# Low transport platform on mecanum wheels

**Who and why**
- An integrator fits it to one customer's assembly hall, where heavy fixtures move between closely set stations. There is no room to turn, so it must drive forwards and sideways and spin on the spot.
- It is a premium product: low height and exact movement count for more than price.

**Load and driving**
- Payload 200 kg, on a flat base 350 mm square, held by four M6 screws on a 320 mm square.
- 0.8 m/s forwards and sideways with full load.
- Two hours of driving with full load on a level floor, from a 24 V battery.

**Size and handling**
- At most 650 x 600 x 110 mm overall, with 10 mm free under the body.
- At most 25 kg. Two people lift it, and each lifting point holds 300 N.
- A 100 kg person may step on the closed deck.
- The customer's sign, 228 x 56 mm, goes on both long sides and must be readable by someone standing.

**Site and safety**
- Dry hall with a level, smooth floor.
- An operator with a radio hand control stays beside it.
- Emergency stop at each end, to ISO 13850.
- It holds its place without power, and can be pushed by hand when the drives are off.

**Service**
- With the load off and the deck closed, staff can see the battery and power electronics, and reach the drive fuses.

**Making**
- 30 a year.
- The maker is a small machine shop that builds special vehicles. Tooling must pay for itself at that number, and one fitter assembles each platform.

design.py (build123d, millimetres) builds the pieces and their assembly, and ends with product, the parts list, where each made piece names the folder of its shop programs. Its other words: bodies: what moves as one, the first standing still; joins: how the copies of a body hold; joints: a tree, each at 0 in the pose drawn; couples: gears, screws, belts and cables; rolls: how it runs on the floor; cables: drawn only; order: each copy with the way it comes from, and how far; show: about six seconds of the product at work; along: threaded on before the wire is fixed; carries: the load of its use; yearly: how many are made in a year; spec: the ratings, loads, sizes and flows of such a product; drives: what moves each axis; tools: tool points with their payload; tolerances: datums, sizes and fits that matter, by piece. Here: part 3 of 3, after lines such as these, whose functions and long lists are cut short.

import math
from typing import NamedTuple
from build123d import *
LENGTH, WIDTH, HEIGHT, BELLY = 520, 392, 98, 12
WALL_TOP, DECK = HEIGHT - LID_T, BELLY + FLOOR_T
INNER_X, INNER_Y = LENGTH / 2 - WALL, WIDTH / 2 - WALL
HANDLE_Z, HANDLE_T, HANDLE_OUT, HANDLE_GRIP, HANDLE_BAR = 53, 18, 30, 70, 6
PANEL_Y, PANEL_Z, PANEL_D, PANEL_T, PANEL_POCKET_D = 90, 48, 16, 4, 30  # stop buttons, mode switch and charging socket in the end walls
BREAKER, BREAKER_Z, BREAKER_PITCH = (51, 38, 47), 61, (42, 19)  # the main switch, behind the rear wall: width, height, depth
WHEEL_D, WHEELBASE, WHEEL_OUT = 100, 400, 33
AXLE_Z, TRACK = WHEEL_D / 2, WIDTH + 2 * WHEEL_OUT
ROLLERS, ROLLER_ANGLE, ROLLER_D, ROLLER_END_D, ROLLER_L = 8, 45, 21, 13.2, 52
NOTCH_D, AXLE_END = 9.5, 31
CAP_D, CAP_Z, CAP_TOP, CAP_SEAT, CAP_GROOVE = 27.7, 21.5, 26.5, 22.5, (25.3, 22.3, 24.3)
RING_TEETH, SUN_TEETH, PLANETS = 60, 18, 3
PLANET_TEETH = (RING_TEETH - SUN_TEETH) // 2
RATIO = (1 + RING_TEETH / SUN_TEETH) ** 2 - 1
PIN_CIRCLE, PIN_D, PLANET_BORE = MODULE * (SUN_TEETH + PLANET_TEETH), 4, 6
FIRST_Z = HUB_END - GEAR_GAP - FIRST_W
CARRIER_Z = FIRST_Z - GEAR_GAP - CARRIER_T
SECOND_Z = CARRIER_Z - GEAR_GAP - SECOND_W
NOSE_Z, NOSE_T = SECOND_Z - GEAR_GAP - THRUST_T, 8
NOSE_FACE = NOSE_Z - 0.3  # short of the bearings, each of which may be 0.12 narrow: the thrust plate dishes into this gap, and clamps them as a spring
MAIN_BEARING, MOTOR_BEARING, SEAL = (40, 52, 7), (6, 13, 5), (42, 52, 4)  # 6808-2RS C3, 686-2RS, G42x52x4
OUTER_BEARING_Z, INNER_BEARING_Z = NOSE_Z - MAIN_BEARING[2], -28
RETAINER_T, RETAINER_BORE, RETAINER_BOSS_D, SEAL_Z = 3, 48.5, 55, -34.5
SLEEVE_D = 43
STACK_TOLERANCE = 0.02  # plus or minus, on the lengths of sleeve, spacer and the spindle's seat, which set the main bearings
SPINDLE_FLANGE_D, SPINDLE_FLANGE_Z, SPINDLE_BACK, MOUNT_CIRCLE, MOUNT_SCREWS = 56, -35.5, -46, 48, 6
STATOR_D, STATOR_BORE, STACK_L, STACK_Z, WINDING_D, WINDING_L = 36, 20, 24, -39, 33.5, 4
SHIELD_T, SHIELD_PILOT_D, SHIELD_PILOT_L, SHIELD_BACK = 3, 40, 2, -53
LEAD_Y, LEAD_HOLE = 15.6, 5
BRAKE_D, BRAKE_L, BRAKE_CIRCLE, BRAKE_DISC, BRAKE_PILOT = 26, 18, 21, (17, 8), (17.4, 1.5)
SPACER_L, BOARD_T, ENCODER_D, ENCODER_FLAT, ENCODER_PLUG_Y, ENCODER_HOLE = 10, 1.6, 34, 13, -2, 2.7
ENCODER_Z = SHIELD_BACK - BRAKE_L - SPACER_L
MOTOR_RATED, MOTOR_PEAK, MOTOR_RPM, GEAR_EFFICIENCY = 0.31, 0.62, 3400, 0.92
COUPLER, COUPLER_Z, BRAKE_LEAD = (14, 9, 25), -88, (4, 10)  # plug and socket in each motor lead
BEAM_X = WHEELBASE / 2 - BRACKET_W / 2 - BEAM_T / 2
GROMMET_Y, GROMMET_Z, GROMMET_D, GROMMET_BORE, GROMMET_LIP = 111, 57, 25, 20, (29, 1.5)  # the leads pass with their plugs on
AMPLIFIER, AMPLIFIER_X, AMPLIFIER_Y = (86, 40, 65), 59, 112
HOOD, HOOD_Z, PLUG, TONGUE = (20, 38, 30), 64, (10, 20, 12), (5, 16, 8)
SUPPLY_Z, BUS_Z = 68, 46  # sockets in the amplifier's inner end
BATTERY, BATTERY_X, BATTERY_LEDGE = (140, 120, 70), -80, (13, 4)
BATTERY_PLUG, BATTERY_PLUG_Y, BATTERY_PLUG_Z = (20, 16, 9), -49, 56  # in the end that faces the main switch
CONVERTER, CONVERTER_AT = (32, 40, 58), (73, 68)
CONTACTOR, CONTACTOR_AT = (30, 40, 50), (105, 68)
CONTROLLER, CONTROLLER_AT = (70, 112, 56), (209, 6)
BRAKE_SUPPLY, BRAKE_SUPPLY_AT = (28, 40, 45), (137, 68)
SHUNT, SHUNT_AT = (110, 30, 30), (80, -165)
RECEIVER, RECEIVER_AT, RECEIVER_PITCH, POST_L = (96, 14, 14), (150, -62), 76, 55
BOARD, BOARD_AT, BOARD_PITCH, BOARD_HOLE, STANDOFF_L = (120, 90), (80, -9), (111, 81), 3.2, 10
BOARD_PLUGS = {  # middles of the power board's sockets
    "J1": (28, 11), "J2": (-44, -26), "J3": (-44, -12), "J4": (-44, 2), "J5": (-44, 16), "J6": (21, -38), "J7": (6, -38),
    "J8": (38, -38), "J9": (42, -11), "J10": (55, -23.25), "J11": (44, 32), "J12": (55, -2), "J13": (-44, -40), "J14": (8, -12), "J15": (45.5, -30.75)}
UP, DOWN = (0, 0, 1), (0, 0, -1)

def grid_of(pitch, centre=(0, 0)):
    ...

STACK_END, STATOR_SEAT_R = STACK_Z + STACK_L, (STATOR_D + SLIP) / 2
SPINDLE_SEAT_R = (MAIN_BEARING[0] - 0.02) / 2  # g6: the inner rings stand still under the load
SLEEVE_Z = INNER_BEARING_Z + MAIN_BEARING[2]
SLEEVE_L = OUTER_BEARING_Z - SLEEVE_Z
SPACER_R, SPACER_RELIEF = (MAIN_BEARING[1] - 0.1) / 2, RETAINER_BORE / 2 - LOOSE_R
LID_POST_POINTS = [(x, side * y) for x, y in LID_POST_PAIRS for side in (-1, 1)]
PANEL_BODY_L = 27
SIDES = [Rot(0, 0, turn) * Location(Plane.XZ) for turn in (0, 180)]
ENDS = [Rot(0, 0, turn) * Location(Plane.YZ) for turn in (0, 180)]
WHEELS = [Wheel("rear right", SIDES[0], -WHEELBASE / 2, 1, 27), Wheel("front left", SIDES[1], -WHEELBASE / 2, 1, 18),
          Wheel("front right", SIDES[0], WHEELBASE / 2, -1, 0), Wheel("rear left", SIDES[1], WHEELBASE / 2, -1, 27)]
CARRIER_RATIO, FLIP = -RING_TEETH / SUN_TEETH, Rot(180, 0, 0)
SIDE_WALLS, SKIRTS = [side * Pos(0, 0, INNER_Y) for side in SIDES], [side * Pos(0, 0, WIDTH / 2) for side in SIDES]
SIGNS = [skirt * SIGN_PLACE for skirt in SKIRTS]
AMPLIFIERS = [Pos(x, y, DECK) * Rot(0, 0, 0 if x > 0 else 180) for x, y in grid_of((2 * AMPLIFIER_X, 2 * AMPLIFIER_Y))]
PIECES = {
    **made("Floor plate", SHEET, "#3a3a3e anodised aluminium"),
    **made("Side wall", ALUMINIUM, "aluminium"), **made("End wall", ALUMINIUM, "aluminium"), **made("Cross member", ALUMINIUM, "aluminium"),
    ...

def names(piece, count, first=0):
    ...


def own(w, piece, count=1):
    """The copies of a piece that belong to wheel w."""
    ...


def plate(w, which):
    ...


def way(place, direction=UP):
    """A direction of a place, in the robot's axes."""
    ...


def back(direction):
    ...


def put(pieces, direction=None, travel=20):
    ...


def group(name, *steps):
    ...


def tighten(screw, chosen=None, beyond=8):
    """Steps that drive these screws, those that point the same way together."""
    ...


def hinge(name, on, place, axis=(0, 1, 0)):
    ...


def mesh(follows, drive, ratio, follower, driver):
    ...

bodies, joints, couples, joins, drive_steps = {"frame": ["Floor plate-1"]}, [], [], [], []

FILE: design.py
for w, wheel in enumerate(WHEELS):
    turning, rotor, carrier = (f"{wheel.name} {part}" for part in ("wheel", "rotor", "carrier"))
    out, inward = way(wheel.hub), back(way(wheel.hub))
    hub, spindle, shaft, shield = (own(w, piece)[0] for piece in ("Ring gear hub", "Spindle", "Motor shaft", "End shield"))
    first_sun, second_sun, carrier_disc = (own(w, piece)[0] for piece in ("First sun", "Second sun", "Planet carrier"))
    main = list(zip(own(w, "Main bearing inner ring", 2), own(w, "Main bearing outer ring", 2)))
    small = list(zip(own(w, "Motor bearing inner ring", 2), own(w, "Motor bearing outer ring", 2)))
    washers, axle_screws = (own(w, piece, 2 * ROLLERS) for piece in ("Thrust washer", "Axle screw"))

    bodies[turning] = [hub, *plate(w, "Outer"), *plate(w, "Inner"), *washers, *axle_screws, *own(w, "Main bearing outer ring", 2),
                       *[copy for piece in ("Roller axle", "Face screw", "Retainer screw") for copy in own(w, piece, ROLLERS)],
                       *[own(w, piece)[0] for piece in ("Grease cap", "Cap O-ring", "Cap screw", "Bearing retainer", "Lip seal", "Bearing spacer", "Wear plate")]]
    bodies[carrier] = [carrier_disc, second_sun, *own(w, "First pin", PLANETS)]
    bodies[rotor] = [shaft, first_sun, *own(w, "Motor bearing inner ring", 2), *[own(w, piece)[0] for piece in ("Rotor", "Brake disc", "Encoder magnet")]]
    joints += [hinge(turning, "frame", wheel.hub), hinge(carrier, "frame", wheel.at(CARRIER_Z)), hinge(rotor, "frame", wheel.at(STACK_END))]
    joins += [[own(w, "Stator")[0], spindle, "glue"], [own(w, "Lip seal")[0], own(w, "Bearing retainer")[0], "press"], [second_sun, carrier_disc, "glue"],
              *[[copy, shaft, "glue"] for copy in (first_sun, *own(w, "Rotor"), *own(w, "Encoder magnet"))],
              *[[inner, shaft, "press"] for inner, _ in small], *[[outer, hub, "press"] for _, outer in main]]

    # The second stage turns on pins in the spindle, the first on the carrier; both run in the hub's ring.
    for stage, on, holder, z, speed in (("Second", "frame", spindle, SECOND_Z, 0), ("First", carrier, carrier_disc, FIRST_Z, CARRIER_RATIO)):
        for k, (place, gear, cage, pin) in enumerate(zip(wheel.pins(z, speed), *[own(w, f"{stage} {piece}", PLANETS) for piece in ("planet", "cage", "pin")])):
            planet = f"{wheel.name} {stage.lower()} planet {k + 1}"
            bodies[planet] = [gear, cage]
            joints.append(hinge(planet, on, place))
            joins.append([pin, holder, "press"])
            couples.append(mesh(planet, turning, (1 - speed) * RING_TEETH / PLANET_TEETH, gear, hub))
            drive_steps.append(group(planet, put([gear]), put([cage], out)))
    couples += [mesh(carrier, f"{wheel.name} second planet 1", -PLANET_TEETH / SUN_TEETH, second_sun, own(w, "Second planet", PLANETS)[0]),
                mesh(rotor, f"{wheel.name} first planet 1", -RATIO / (1 - CARRIER_RATIO) * PLANET_TEETH / RING_TEETH, first_sun, own(w, "First planet", PLANETS)[0])]

    # Each roller is packed with grease, set on the inner plate and threaded by its axle, which stays drawn back until the outer plate is on.
    # Pushed home, with retaining compound on their ends, the axles line the plates up before the face screws are tightened.
    roller_steps, drawn_back, inner_washers, outer_washers = [], {}, [], []
    for k, (place, core, tread, axle) in enumerate(zip(wheel.rollers(), *[own(w, f"Roller {piece}", ROLLERS) for piece in ("core", "tread", "axle")])):
        roller, along = f"{wheel.name} roller {k + 1}", way(place)
        bodies[roller] = [core, tread]
        joints.append(hinge(roller, turning, place, along))
        joins += [[tread, core, "overmould"], [washers[k], *plate(w, "Inner"), "glue"], [washers[ROLLERS + k], *plate(w, "Outer"), "glue"]]
        drive_steps.append(group(roller, put([core]), put([tread], along, 60)))
        inner_washers.append(put([washers[k]], along))
        outer_washers.append(put([washers[ROLLERS + k]], back(along)))
        roller_steps += [put([f"@{roller}"], along, 80), put([axle], back(along), 80)]
        drawn_back[axle] = [round((ROLLER_L / 2 - AXLE_END) * v, 3) for v in along]

    # The hub takes its bearings on the bench, by their outer rings, and then slides on the spindle; the gears go in last, one by one and in sight.
    # Each finished drive is phased: a direct current from U to V pulls the rotor to a pole, and that angle is burnt into the encoder, through J2, as its zero.
    drive_steps += [
        group(rotor, put([shaft]), put(own(w, "Rotor"), inward, 70), put(list(small[0]), out, 40), put(list(small[1]), inward, 40)),
        group(carrier, put([carrier_disc]), put(own(w, "First pin", PLANETS), out), put([second_sun], inward)),
        group(f"{wheel.name} retainer", put(own(w, "Bearing retainer")), put(own(w, "Lip seal"), inward)),
        group(f"{wheel.name} cap", put(own(w, "Grease cap")), put(own(w, "Cap O-ring"), inward)),
        group(f"{wheel.name} inner plate", put(plate(w, "Inner")), *inner_washers),
        group(f"{wheel.name} outer plate", put(plate(w, "Outer")), *outer_washers),
        group(f"{wheel.name} hub", put([hub]), put(own(w, "Thrust plate"), inward, 40), put(list(main[1]), inward, 40),
              put(own(w, "Bearing spacer"), inward, 30), put(own(w, "Bearing sleeve"), inward, 30), put(list(main[0]), inward),
              put([f"@{wheel.name} retainer"], inward), put([f"@{wheel.name} inner plate"], out, 60), *tighten("Retainer screw", own(w, "Retainer screw", ROLLERS))),
        group(f"{wheel.name} drive",
              put([spindle]), put(own(w, "Second pin", PLANETS), out), put(own(w, "Stator"), inward, 50),
              put([f"@{rotor}"], inward, 80), put(own(w, "Wave washer"), inward, 40), put([shield], inward, 40),
              *tighten("Shield screw", own(w, "Shield screw", 2)),
              put([f"@{wheel.name} hub"], out, 60), *tighten("Nose screw", own(w, "Nose screw", PLANETS), 20),
              put([f"@{wheel.name} second planet {k + 1}" for k in range(PLANETS)], out), put([f"@{carrier}"], out), put([first_sun], out),
              put([f"@{wheel.name} first planet {k + 1}" for k in range(PLANETS)], out), put(own(w, "Wear plate"), out),
              *roller_steps, {**put([f"@{wheel.name} outer plate"], out), "aside": drawn_back},
              *tighten("Face screw", own(w, "Face screw", ROLLERS)), *tighten("Axle screw", axle_screws),
              put([f"@{wheel.name} cap"], out), *tighten("Cap screw", own(w, "Cap screw")),
              put(own(w, "Brake body") + own(w, "Brake disc"), inward, 30), *tighten("Brake screw", own(w, "Brake screw", 3)),
              put(own(w, "Encoder magnet"), inward), put(own(w, "Encoder spacer", 3), inward),
              put(own(w, "Encoder board"), inward), *tighten("Encoder screw", own(w, "Encoder screw", 3)))]

joins += [[nut, f"Skirt-{k // 4 + 1}", "press"] for k, nut in enumerate(names("Clinch nut", 8))]
joins += [[f"{plug} plug-{k}", f"Amplifier-{k}", "press"] for plug in ("Motor", "Supply", "Bus") for k in range(1, 5)]

order = [*drive_steps]
for k in range(len(SKIRTS)):
    order.append(group(f"skirt {k + 1}", put([f"Skirt-{k + 1}"]), put(names("Clinch nut", 4, 4 * k), back(way(SIGNS[k])), 6),
                       put([f"Sign plate-{k + 1}"], way(SIGNS[k])), *tighten("Sign screw", names("Sign screw", 4, 4 * k))))
# Side walls take their drives, and end walls their switches, on the bench; the floor plate goes under the finished frame, and the equipment in from above.
PANEL_UNITS = (["Stop switch-1", "Stop button-1"], ["Stop switch-2", "Stop button-2"], ["Mode switch-1", "Mode knob-1"], ["Charging socket-1"])
END_STEPS = ([put(["End wall-1"])], [put(["Rear wall-1"]), put(["Main breaker-1", "Breaker rocker-1"], back(way(ENDS[1]))), *tighten("Breaker screw")])
for k, (side, end) in enumerate(zip(SIDES, ENDS)):
    its = range(k, len(WHEELS), 2)
    order += [group(f"side {k + 1}", put([f"Side wall-{k + 1}"]), put([own(w, "Wheel bracket")[0] for w in its], back(way(side))),
                    *tighten("Bracket screw", names("Bracket screw", 8, 8 * k)),
                    put(names("Skirt cheek", 2, 2 * k), way(side)), *tighten("Cheek screw", names("Cheek screw", 4, 4 * k)),
                    *[put([f"@{WHEELS[w].name} drive"], way(side), 70) for w in its],
                    *tighten("Mount screw", [screw for w in its for screw in own(w, "Mount screw", MOUNT_SCREWS)], 60)),
              group(f"end {k + 1}", *END_STEPS[k], *[put(unit, way(end), 35) for unit in PANEL_UNITS[k::2]],
                    put(names("Panel nut", 4)[k::2], back(way(end)), 30)),
              group(f"cross member {k + 1}", put([f"Cross member-{k + 1}"]), put(names("Grommet", 2, 2 * k), way(end)))]
order += [group("floor", put(["Floor plate-1"]), put(names("Lid post", len(LID_POST_POINTS)), UP), *tighten("Post screw")),
          put(["@end 1"]), *[put([f"@side {k + 1}"], way(side), 80) for k, side in enumerate(SIDES)], put(["@end 2"], way(ENDS[1]), 60), *tighten("Corner screw"),
          *[put([f"@cross member {k + 1}"], UP, HEIGHT) for k in range(len(ENDS))], *tighten("Tie screw"),
          put(["@floor"], DOWN, HEIGHT), *tighten("Floor screw"), put(names("Motor coupler", 4), UP, HEIGHT),
          put(names("Drive cover right", 2) + names("Drive cover left", 2), UP, HEIGHT), *tighten("Cover screw"),
          put([*names("Amplifier", 4), "Converter-1", "Brake supply-1", "Contactor-1", "Controller-1", "Shunt regulator-1"], UP, HEIGHT), *tighten("Unit screw", beyond=HEIGHT),
          put(names("Board standoff", 4) + names("Receiver post", 2), UP, HEIGHT), put(["Power board-1"], UP, HEIGHT), *tighten("Board screw"),
          *[{"put": [f"{plug} plug-{k}"], "path": [list(way(place, (ahead * (TONGUE[0] + 1), 0, 0))), [0, 0, HEIGHT]]}
            for plug, ahead in (("Motor", 1), ("Bus", -1), ("Supply", -1)) for k, place in enumerate(AMPLIFIERS, 1)],
          put(["Receiver-1"], UP, 40), *tighten("Receiver screw"), put(["Battery-1"], UP, HEIGHT), put(names("Battery clamp", 2), UP, HEIGHT),
          put(names("Clamp washer", 4), UP), *tighten("Clamp screw"),
          *[put([f"Handle-{k + 1}"], way(end)) for k, end in enumerate(ENDS)], *tighten("Handle screw"),
          *[put([f"@skirt {k + 1}"], way(side), 60) for k, side in enumerate(SIDES)], put(names("Skirt sole", 2), DOWN), *tighten("Sole screw"),
          put(["Lid-1"], UP), *tighten("Lid screw")]


def cable(d, finish, *corners):
    """A cable in the frame along these corners, bent round each at a little over three diameters."""
    corners = [Vector(corner) for corner in corners]
    legs = [(b - a).normalized() for a, b in zip(corners, corners[1:])]
    points = [(corners[0], legs[0])]
    for corner, before, after in zip(corners[1:], legs, legs[1:]):
        reach = 3.05 * d * math.tan(math.radians(before.get_angle(after)) / 2)
        points += [(corner - before * reach, before), (corner + after * reach, after)]
    points.append((corners[-1], legs[-1]))
    return {"d": d, "finish": finish, "through": [["frame", [round(v, 2) for v in point], [round(v, 4) for v in leg]] for point, leg in points]}


def from_board(socket, height):
    x, y = (BOARD_AT[k] + BOARD_PLUGS[socket][k] for k in (0, 1))
    return (x, y, DECK + STANDOFF_L + BOARD_T), (x, y, height)


# Supply rails
#   24 V drives, 22 A rated and 44 A for 2 s: pack - 30 A main breaker - J1 - J11 - 80 A contactor - J11, 2 x 4 mm2 each; then fuses F1 to F4, 10 A - J2 to J5 - the four
#     amplifiers, 2 x 1.5 mm2, each set to 5.5 A rated and 11 A peak. The shunt regulator, on F6, 15 A, and J13, burns what a full pack won't take of the braking energy.
#   24 V control, 2.4 A: J1 - fuse F5, 4 A - converter (J9), stop circuit, and by J10 and the bus cable the amplifiers' logic.
#   24 V brakes, 0.85 A, held to 2 % from a pack of 21 to 32 V: both stop buttons - J15 - brake supply - J15 - J10 - bus cable - the amplifiers' brake outputs.
#   Charging, 3 A: socket - J14 - blocking diode - fuse F7, 5 A - J1 - breaker - pack. The socket's pins are dead; its third tells the controller not to drive.
#   12 V, 2.5 A: converter - controller, which gives the receiver 5 V.
# Each motor (3 x 0.75 mm2) and its brake (2 x 0.25 mm2, 0.2 A) hang on the motor cable of their amplifier; each encoder board takes 5 V from it
# and returns A, B, I, U, V, W by the encoder cable. The controller commands the amplifiers over one CAN line.
# Between J10 and the bus cable, the amplifiers' safe torque off passes the receiver's relay, by the receiver's own cable.
# All stop contacts lie on the live side. The first contacts of both buttons (J6, J7) come ahead of the mode switch (J8) and of the brake supply;
# the second pass the contactor's voltage on to the amplifiers' safe torque off. In every mode either button thus cuts supply and torque, and the brakes close.
# While "start" is held, the amplifiers charge through the contactor's mirror contact (J12), so not if that has welded, and through a PTC, which shuts itself off on a short.
# Only at 18 V does relay K1 pull in, hold itself, close the contactor and enable the amplifiers; a start that fails ends when the knob is let go.
# While "brake release" is held, K1 is dropped and the amplifiers lift the brakes, so that the robot can be pushed. Let go, the knob springs back and they close.
# The motor lead is potted into its hole in the end shield. The cores of each lead are drawn as one round cable
BLACK = "black rubber"
PLUG_X, PLUG_Y = AMPLIFIER_X - (AMPLIFIER[0] + PLUG[0]) / 2, AMPLIFIER_Y - PLUG[1] / 2
HOOD_X, PANEL_X = AMPLIFIER_X + (AMPLIFIER[0] + HOOD[0]) / 2, LENGTH / 2 - PANEL_BODY_L
LOOP_X, LOOP_Z, AISLE_Y = HOOD_X + 27.5, 29, 77.5
BUS_LOOP = [(PLUG_X, 0), (PLUG_X, 14), (18, 40)]
TERMINAL_X, BUS_X = BREAKER[2] - 9 - INNER_X, -5.5
UNIT_Y, CONTROLLER_X = CONTACTOR_AT[1] - CONTACTOR[1] / 2, CONTROLLER_AT[0] - CONTROLLER[0] / 2
RECEIVER_Z = DECK + POST_L + RECEIVER[2] / 2
LEAD_Z, COUPLER_Y, BRAKE_Y = AXLE_Z + LEAD_Y, TRACK / 2 + COUPLER_Z, TRACK / 2 + SHIELD_BACK - BRAKE_L
BRAKE_LEAD_WAY = [(BRAKE_Y, AXLE_Z + BRAKE_LEAD[1]), (BRAKE_Y - 2.5, AXLE_Z + BRAKE_LEAD[1]), (BRAKE_Y - 7.5, LEAD_Z), (COUPLER_Y, LEAD_Z)]
cables = []
for i, j in grid_of((2, 2)):
    x, motor_y, encoder_y = i * WHEELBASE / 2, j * (GROMMET_Y - 5), j * (GROMMET_Y + 5)
    # From the grommet both leads hang in a loop under the hood: the slack by which it is unplugged.
    motor_loop, encoder_loop = ([(i * LOOP_X, y, GROMMET_Z), (i * LOOP_X, y, LOOP_Z), (i * HOOD_X, y, LOOP_Z), (i * HOOD_X, y, HOOD_Z - HOOD[2] / 2)] for y in (motor_y, encoder_y))
    cables += [cable(4.5, BLACK, (x, j * (TRACK / 2 + STACK_Z - WINDING_L), LEAD_Z), (x, j * COUPLER_Y, LEAD_Z)),
               cable(1.5, "red rubber", *[(x + BRAKE_LEAD[0], j * y, z) for y, z in BRAKE_LEAD_WAY]),
               cable(4.5, BLACK, (x, j * (COUPLER_Y - COUPLER[2]), LEAD_Z), (x, j * 98, LEAD_Z), (x - i * 28, motor_y, GROMMET_Z), *motor_loop),
               cable(4, "grey rubber", (x, j * (TRACK / 2 + ENCODER_Z - BOARD_T), AXLE_Z + ENCODER_PLUG_Y), (x, encoder_y, AXLE_Z + ENCODER_PLUG_Y),
                     (x - i * 28, encoder_y, GROMMET_Z), *encoder_loop)]
cables += [
    cable(7.5, BLACK, *[(x, y, BATTERY_PLUG_Z) for x, y in ((BATTERY_X - (BATTERY[0] + BATTERY_PLUG[0]) / 2, BATTERY_PLUG_Y), (TERMINAL_X, BATTERY_PLUG_Y), (TERMINAL_X, -BREAKER[0] / 2))]),
    cable(7.5, "blue rubber", *from_board("J1", BATTERY_PLUG_Z),
          *[(x, y, BATTERY_PLUG_Z) for x, y in ((18, -1), (18, AISLE_Y), (TERMINAL_X, AISLE_Y), (TERMINAL_X, BREAKER[0] / 2))]),
    cable(7.5, BLACK, *from_board("J11", 56), (114, UNIT_Y, 56)),
    cable(3.5, BLACK, *from_board("J12", 46), (104, 24, 46), (104, UNIT_Y, 46)),
    cable(3.5, BLACK, *from_board("J15", 54), (BRAKE_SUPPLY_AT[0], 30, 54), (BRAKE_SUPPLY_AT[0], UNIT_Y, 54)),
    cable(5, BLACK, *from_board("J2", SUPPLY_Z), (PLUG_X, -70, SUPPLY_Z), (PLUG_X, -PLUG_Y, SUPPLY_Z)),
    cable(5, BLACK, *from_board("J3", SUPPLY_Z), (4, -44, SUPPLY_Z), (-1, -66, SUPPLY_Z), (-PLUG_X, -84, SUPPLY_Z), (-PLUG_X, -PLUG_Y, SUPPLY_Z)),
    cable(5, BLACK, *from_board("J4", SUPPLY_Z), (17, 8, SUPPLY_Z), (17, 44, SUPPLY_Z), (-PLUG_X, 84, SUPPLY_Z), (-PLUG_X, PLUG_Y, SUPPLY_Z)),
    cable(5, BLACK, *from_board("J5", SUPPLY_Z), (28, 50, SUPPLY_Z), (PLUG_X, 80, SUPPLY_Z), (PLUG_X, PLUG_Y, SUPPLY_Z)),
    cable(5, BLACK, *from_board("J13", 46), (20, -61, 43), (0, -82, 32), (0, SHUNT_AT[1], 32), (SHUNT_AT[0] - SHUNT[0] / 2, SHUNT_AT[1], 32)),
    cable(4.5, "grey rubber", (CONTROLLER_X, 43, 37), (34, 43, 37), (PLUG_X, 76, BUS_Z), (PLUG_X, PLUG_Y, BUS_Z)),
    cable(4.5, "grey rubber", (-PLUG_X, PLUG_Y, BUS_Z), (-PLUG_X, 84, BUS_Z), (BUS_X, 66, BUS_Z), (BUS_X, -66, BUS_Z), (-PLUG_X, -84, BUS_Z), (-PLUG_X, -PLUG_Y, BUS_Z)),
    *[cable(4.5, "grey rubber", *[(x, j * (PLUG_Y + PLUG[1] + out), BUS_Z) for x, out in BUS_LOOP + [(-x, out) for x, out in reversed(BUS_LOOP)]]) for j in (-1, 1)],
    cable(4.5, "red rubber", *from_board("J10", 62), (153, -42, 62), (CONTROLLER_X, -42, 62)),
    cable(3, "white rubber", *from_board("J9", 65), (CONVERTER_AT[0], 0, 65), (CONVERTER_AT[0], UNIT_Y, 65)),
    cable(3, BLACK, (CONVERTER_AT[0], UNIT_Y, 31), (CONVERTER_AT[0], 38, 31), (105, 38, 31), (125, 38, 37), (CONTROLLER_X, 38, 37)),
    cable(3, BLACK, (RECEIVER_AT[0] + RECEIVER[0] / 2, RECEIVER_AT[1], RECEIVER_Z), (212, RECEIVER_AT[1], RECEIVER_Z), (212, RECEIVER_AT[1], 50),
          (212, CONTROLLER_AT[1] - CONTROLLER[1] / 2, 50)),
    cable(3.5, BLACK, *from_board("J6", 54), (BEAM_X, -40, 54), (BEAM_X, 74, PANEL_Z), (208, 74, PANEL_Z), (224, PANEL_Y, PANEL_Z), (PANEL_X, PANEL_Y, PANEL_Z)),
    cable(3.5, BLACK, *from_board("J7", 52), (56, -28, 52), (16, -28, 46), (16, 40, 34), (-12, AISLE_Y, 36), (-40, AISLE_Y, PANEL_Z), (-209, AISLE_Y, PANEL_Z),
          (-224, PANEL_Y, PANEL_Z), (-PANEL_X, PANEL_Y, PANEL_Z)),
    cable(3.5, BLACK, *from_board("J8", PANEL_Z), (118, -74, PANEL_Z), (208, -74, PANEL_Z), (224, -PANEL_Y, PANEL_Z), (PANEL_X, -PANEL_Y, PANEL_Z)),
    cable(4, BLACK, *from_board("J14", 60), (60, -66, 60), (16, -AISLE_Y, 58), (-60, -AISLE_Y, 58), (-209, -AISLE_Y, PANEL_Z), (-224, -PANEL_Y, PANEL_Z), (-PANEL_X, -PANEL_Y, PANEL_Z)),
]


def close_length(face, *datums):
    """A piece whose face lies within the stack's tolerance, measured from the first of its datums."""
    return {"general": "ISO 2768-mK", "datums": [list(point) for point in datums], "features": [{"at": list(face), "place": STACK_TOLERANCE}]}


# Both main bearings are located, so sleeve and spacer are ground to one length, or the thrust plate would press through the balls.
# The spindle's length from the bearings' shoulder to its nose sets how far that plate dishes.
SLEEVE_FACE_R, SPACER_FACE_R, SHOULDER_R = (MAIN_BEARING[0] + SLEEVE_D) / 4, (MAIN_BEARING[1] + RETAINER_BORE) / 4, (MAIN_BEARING[0] + SEAL[0]) / 4
TOLERANCES = {
    "Bearing sleeve": close_length((SLEEVE_FACE_R, 0, SLEEVE_L), (SLEEVE_FACE_R, 0, 0)),
    "Bearing spacer": close_length((SPACER_FACE_R, 0, SLEEVE_L), (SPACER_FACE_R, 0, 0), (SPACER_R, 0, SLEEVE_L / 2)),
    "Spindle": close_length((WINDING_D / 2, 0, NOSE_FACE), (SHOULDER_R, 0, INNER_BEARING_Z), (SPINDLE_SEAT_R, 0, SLEEVE_Z), (PIN_CIRCLE / 2, 0, NOSE_Z - NOSE_T / 2))}

PAYLOAD = 200

product = {
    "name": "Mecanum wheel AGV",
    "yearly": 30,
    "pieces": PIECES,
    "bodies": bodies,
    "joins": joins,
    "joints": joints,
    "couples": couples,
    "tolerances": TOLERANCES,
    "drives": [{"joint": f"{wheel.name} wheel", "by": own(w, "Stator") + own(w, "Rotor"), "rated": round(MOTOR_RATED * RATIO * GEAR_EFFICIENCY),
                "peak": round(MOTOR_PEAK * RATIO * GEAR_EFFICIENCY), "speed": round(6 * MOTOR_RPM / RATIO), "brake": True} for w, wheel in enumerate(WHEELS)],
    "rolls": {"along": [1, 0, 0], "wheels": [[f"{wheel.name} wheel", *own(w, "Roller tread", ROLLERS)] for w, wheel in enumerate(WHEELS)]},
    # The payload stands on the lid, over the cross members' ears and the posts. Its four bolts also keep it off the wheels, which rise 2 above the lid.
    # The full load needs a footprint of 300 x 200 for good (14 MPa in the lid), and of 150 x 150 for a short haul (22 to 27 MPa).
    "tools": [{"on": "Lid-1", "at": [0, 0, HEIGHT], "payload_kg": PAYLOAD}],
    "carries": [{"on": ["Lid-1"], "newtons": 10 * PAYLOAD}],
    "cables": cables,
    "order": order,
    "show": [{"move": {"roll": 400}, "seconds": 2}, {"move": {"roll": -400}, "seconds": 2.5}, {"move": {"roll": 0}, "seconds": 1.5}],
    "spec": {"size": [LENGTH + 2 * HANDLE_OUT, TRACK + 2 * CAP_TOP, WHEEL_D], "volts": 24, "watts": 520,
             "run_hours": 2,  # 360 Wh, at 160 W forwards with full load on a level floor; sideways, at 255 W, it lasts only 1.4 h
             "loads": [{"on": "Handle-1", "newtons": 300, "way": list(UP)}, {"joint": "rear right wheel", "newton_metres": round(MOTOR_PEAK * RATIO * GEAR_EFFICIENCY)}],
             "grams": 21000},
}
